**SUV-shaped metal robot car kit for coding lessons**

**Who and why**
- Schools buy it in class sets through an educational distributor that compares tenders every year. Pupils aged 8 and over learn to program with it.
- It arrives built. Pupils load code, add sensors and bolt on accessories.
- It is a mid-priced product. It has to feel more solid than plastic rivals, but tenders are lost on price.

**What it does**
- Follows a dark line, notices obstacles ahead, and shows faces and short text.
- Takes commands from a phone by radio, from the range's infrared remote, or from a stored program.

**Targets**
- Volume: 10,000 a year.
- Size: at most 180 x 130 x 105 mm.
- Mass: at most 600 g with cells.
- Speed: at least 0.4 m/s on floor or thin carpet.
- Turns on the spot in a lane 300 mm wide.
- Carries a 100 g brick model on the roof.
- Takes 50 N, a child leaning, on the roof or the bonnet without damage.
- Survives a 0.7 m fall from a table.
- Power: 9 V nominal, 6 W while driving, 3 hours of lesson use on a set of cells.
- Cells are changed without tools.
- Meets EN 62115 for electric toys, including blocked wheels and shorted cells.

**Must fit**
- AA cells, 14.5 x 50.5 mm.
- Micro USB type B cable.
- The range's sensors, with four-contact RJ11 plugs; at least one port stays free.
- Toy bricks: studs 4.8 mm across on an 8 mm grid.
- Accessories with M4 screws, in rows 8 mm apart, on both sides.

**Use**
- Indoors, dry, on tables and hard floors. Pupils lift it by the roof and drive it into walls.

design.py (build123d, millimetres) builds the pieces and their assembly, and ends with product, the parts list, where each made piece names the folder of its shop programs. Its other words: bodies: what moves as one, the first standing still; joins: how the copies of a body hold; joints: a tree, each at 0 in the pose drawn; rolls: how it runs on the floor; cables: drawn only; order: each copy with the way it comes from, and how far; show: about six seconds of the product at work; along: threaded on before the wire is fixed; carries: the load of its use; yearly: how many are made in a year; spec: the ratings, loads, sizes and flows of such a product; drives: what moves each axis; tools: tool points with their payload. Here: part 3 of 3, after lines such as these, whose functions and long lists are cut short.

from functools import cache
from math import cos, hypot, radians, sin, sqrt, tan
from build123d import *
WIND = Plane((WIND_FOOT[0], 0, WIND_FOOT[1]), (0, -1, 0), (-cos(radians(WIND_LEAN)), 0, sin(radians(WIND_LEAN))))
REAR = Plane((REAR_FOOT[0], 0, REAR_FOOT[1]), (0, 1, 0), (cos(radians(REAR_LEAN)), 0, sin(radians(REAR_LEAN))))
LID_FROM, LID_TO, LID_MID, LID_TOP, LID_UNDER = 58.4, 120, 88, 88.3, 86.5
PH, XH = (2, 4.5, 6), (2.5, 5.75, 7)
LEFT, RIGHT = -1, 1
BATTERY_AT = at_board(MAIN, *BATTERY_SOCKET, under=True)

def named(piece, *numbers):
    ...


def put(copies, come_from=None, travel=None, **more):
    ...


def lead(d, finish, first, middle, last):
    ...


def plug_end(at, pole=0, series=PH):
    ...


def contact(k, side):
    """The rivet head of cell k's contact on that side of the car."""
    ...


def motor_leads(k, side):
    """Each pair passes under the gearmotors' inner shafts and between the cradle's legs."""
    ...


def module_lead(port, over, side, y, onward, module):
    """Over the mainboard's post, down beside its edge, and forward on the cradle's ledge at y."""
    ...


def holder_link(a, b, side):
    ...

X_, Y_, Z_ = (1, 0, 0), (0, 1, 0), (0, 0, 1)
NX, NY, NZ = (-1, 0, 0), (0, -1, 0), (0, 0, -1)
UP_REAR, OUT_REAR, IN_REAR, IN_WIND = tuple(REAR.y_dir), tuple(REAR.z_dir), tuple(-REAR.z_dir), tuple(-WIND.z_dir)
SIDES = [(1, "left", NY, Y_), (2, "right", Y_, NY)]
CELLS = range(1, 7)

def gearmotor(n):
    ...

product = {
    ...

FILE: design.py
    # Rails: pack 9 V (6 to 10), 3 A at most, from six AA cells through the holder's resettable fuse, the battery lead,
    #        and the mainboard's fuse, reverse guard and touch-switched MOSFET
    #        motor rail 6.4 V from a 3 A step-down converter: 6 V at a running motor, and 2.3 A with both stalled (1.9 A from the pack)
    #        logic 5 V 0.4 A from a 2 A step-down converter or from USB, held to 0.34 A by the firmware while driving; radio 3.3 V 30 mA
    # Left and right motor: one bridge each of a DRV8833 (dead time, 1.3 A limit, thermal cut-out), by a red and a black lead;
    #        a resettable fuse in each (0.5 A hold, 1 A trip) cuts a stalled motor off; no brakes or encoders
    # Line sensor: port A; ultrasonic sensor: port B; LED matrix: port C; each by a four-core lead (ground, two signals, 5 V); port D is spare
    # Stop: there is no stop button; a touch on the rear lid's dimple turns the power MOSFET off, which cuts both drives
    # The module leads run outside the cradle's walls, under its struts; behind it the battery lead has a loop for lifting the holder out
    "cables": [
        module_lead(0, [(114.8, -27.5, 81), (114.5, -34.8, 77.5), (114, -36.9, 68), (109.5, -37, 49)], LEFT, 36.95,
                    [(46, -33, 38.5), (33, -19, 38), (23, -10, 37), (17.3, -3.5, 32.8)], 0),
        module_lead(1, [(112.5, -13.5, 82.3), (111, -24, 82.5), (110.8, -33.5, 78.8), (110.8, -36.8, 70), (107.5, -36, 54)], LEFT, 34.55,
                    [(48, -29.5, 41.5), (37, -15, 43), (26, -3.5, 42)], 1),
        module_lead(2, [(112.5, 13.5, 82.3), (111, 24, 82.5), (110.8, 33.5, 78.8), (110.8, 36.8, 70), (107.5, 36.5, 52)], RIGHT, 36,
                    [(46, 35, 38), (35, 30, 37.5), (31.5, 22, 42)], 2),
        *motor_leads(0, LEFT), *motor_leads(1, RIGHT),
        lead(1.3, "red plastic", plug_end(BATTERY_AT, 1, XH), [(120, -12, 21.5), (119.5, -9, 28), (119, -2, 38), (117, 14, 43), (112.5, 18, 47), (111.5, 10, 51),
                                                               (111.5, -18, 55), (109, -27.5, 62), (103.8, -30.1, 60), (102.5, -30.1, 52)], (contact(2, LEFT), Vector(1, -0.2, 0.3))),
        lead(1.3, "black plastic", plug_end(BATTERY_AT, -1, XH), [(120, -9.5, 21.5), (119.5, -6.5, 28), (119, 0, 36.5), (117, 15, 41), (112.5, 20, 47), (111.5, 10, 53),
                                                                  (111.3, -18, 57), (109, -26.5, 64), (104, -30.2, 64)], (contact(5, LEFT), Vector(1, -0.2, 0.1))),
        # The holder's own links, and the fuse in the middle of them, put the six cells in series
        holder_link(5, 4, RIGHT), holder_link(4, 3, LEFT), holder_link(0, 1, LEFT), holder_link(1, 2, RIGHT),
    ],
    "order": [
        put("Nose-1"), put(named("Chin nut", 1, 2, 3), path=[[0, 0, 4], [40, 0, 0]]),
        {"group": "mask", "steps": [
            put("Bezel-1"), *[put([f"Body insert-{3 * n - 2}", *named("Square nut", 3 * n - 2, 3 * n - 1, 3 * n)], out, 10) for n, _, out, _ in SIDES]]},
        {"group": "sonar", "steps": [
            put("Sonar board-1"), put(["Sonar can-1", "Sonar mesh-1"], NX, 20), put(["Sonar can-2", "Sonar mesh-2"], NX, 20),
            put("Module socket-2", X_, 15), put("@mask", NX, 30), put(named("Board screw", 5, 6), X_, 20)]},
        put("@sonar", X_, 50),
        {"group": "line sensor", "steps": [put("Line board-1"), put("Line eye-1", NZ, 10), put("Module socket-1", Z_, 10)]},
        put("@line sensor", NZ, 20), put("Sensor screw-1", NZ, 20),
        put("Module plug-1", path=[[0, 0, 5], [40, 0, 0]]), put("Module plug-2", X_, 35),
        put("Floor plate-1", NZ, 45),
        {"group": "caster", "steps": [
            put("Caster fork-1"), put("Kingpin-1", NZ, 40), put("Caster wheel-1", NZ, 25), put("Axle pin-1", NY, 35),
            put("Caster base-1", Z_, 30), put("Kingpin clip-1", NX, 8)]},
        put("@caster", NZ, 30), put(named("Caster screw", 1, 2), NZ, 30),
        {"group": "cradle", "steps": [put("Battery cradle-1"), put("Motor insert-1", NY, 25), put("Motor insert-2", Y_, 25)]},
        put("@cradle", Z_, 50), put(named("Cradle screw", 1, 2), NZ, 20),
        *[{"group": f"{side} side", "steps": [
            put(f"{side.title()} plate-1"), put(gearmotor(n), inward, 45), put(f"Motor screw-{2 * n - 1}", out, 40), put(f"Motor nut-{n}", inward, 25)]}
          for n, side, out, inward in SIDES],
        put("@left side", NY, 60), put(named("Body screw", 1, 2, 3, 4), NY, 20), put("Motor screw-2", NY, 40),
        {"group": "tail", "steps": [put("Rear plate-1"), put(named("Tail nut", 1, 2), NX, 10)]},
        put("@tail", path=[[-1, 0, 0], [0, 0, 70]]), put("Tail screw-1", X_, 15),
        {"group": "display", "steps": [
            put("Matrix board-1"), put("Matrix socket-1", IN_WIND, 10), put("Windshield-1", tuple(WIND.z_dir), 25),
            put(named("Board screw", 7, 8), IN_WIND, 15), put("Module plug-3", path=[tuple(-5 * WIND.y_dir), tuple(-20 * WIND.z_dir)])]},
        {"group": "controller", "steps": [
            put("Mainboard-1"), put([*named("Port socket", 1, 2, 3, 4), "USB socket-1", "Touch electrode-1"], OUT_REAR, 25),
            put([*named("Motor socket", 1, 2), "Battery socket-1"], IN_REAR, 15),
            put("Rear lid-1", OUT_REAR, 30), put(named("Board screw", 1, 2, 3, 4), IN_REAR, 20)]},
        {"group": "right trim", "steps": [put("Right trim-1"), put(named("Body insert", 5, 6), Y_, 10)]},
        {"group": "cabin", "steps": [
            put("Left trim-1"), put(named("Body insert", 2, 3), NY, 10), put("@display", Y_, 20), put("@controller", Y_, 20), put("@right trim", Y_, 20)]},
        # The cabin comes down beside the left plate and is pushed onto its edge; the right side then goes on over the USB socket's lip
        put("@cabin", path=[[0, 3, 0], [0, 0, 80]]), put(named("Body screw", 5, 6), NY, 20),
        put("@right side", Y_, 60), put(named("Body screw", *range(7, 13)), Y_, 20), put("Motor screw-4", Y_, 40), put("Tail screw-2", X_, 15),
        # Every plug of the mainboard is reached with the cabin on: the ports' through the roof, the others from below
        put([*named("Motor plug", 1, 2), "Battery plug-1"], path=[tuple(-5 * REAR.z_dir), [0, 0, -35]]), put(named("Port plug", 1, 2, 3), UP_REAR, 35),
        *[step for n, side, out, inward in SIDES for step in (
            {"group": f"{side} wheel", "steps": [put(f"Rim-{n}"), put(f"Tyre-{n}", out, 20)]},
            put(f"@{side} wheel", out, 20), put(f"Wheel screw-{n}", out, 25))],
        {"group": "battery", "steps": [
            put(["Battery holder-1", *named("Minus contact", *CELLS), *named("Plus contact", *CELLS)]),
            put("Pack fuse-1", Y_, 10), put(named("Cell", 1, 2, 3), NZ, 25), put(named("Cell", 4, 5, 6), Z_, 25), put("Pull strap-1", in_place="wound")]},
        put("@battery", Z_, 60),
        put("Roof lid-1", turn={"at": [LID_TO + 0.1, 0, LID_TOP], "axis": Y_, "angle": 14}, path=[[-4, 0, 1], [0, 0, 30]]),
    ],
    "show": [
        {"move": {"roll": 50, "swivel": 180}, "seconds": 1},
        {"move": {"roll": 280}, "seconds": 1.6},
        {"light": True, "seconds": 0.8},
        {"move": {"roll": 230, "swivel": 0}, "seconds": 1},
        {"move": {"roll": 0}, "seconds": 1.6},
    ],
    # A child leans on the roof, or on the hood
    "carries": [{"on": ["Roof lid-1"], "newtons": 50}, {"on": ["Nose-1"], "newtons": 50}],
    "spec": {"size": [157, 120, 94], "grams": 500, "volts": 9, "watts": 6, "run_hours": 3},
}
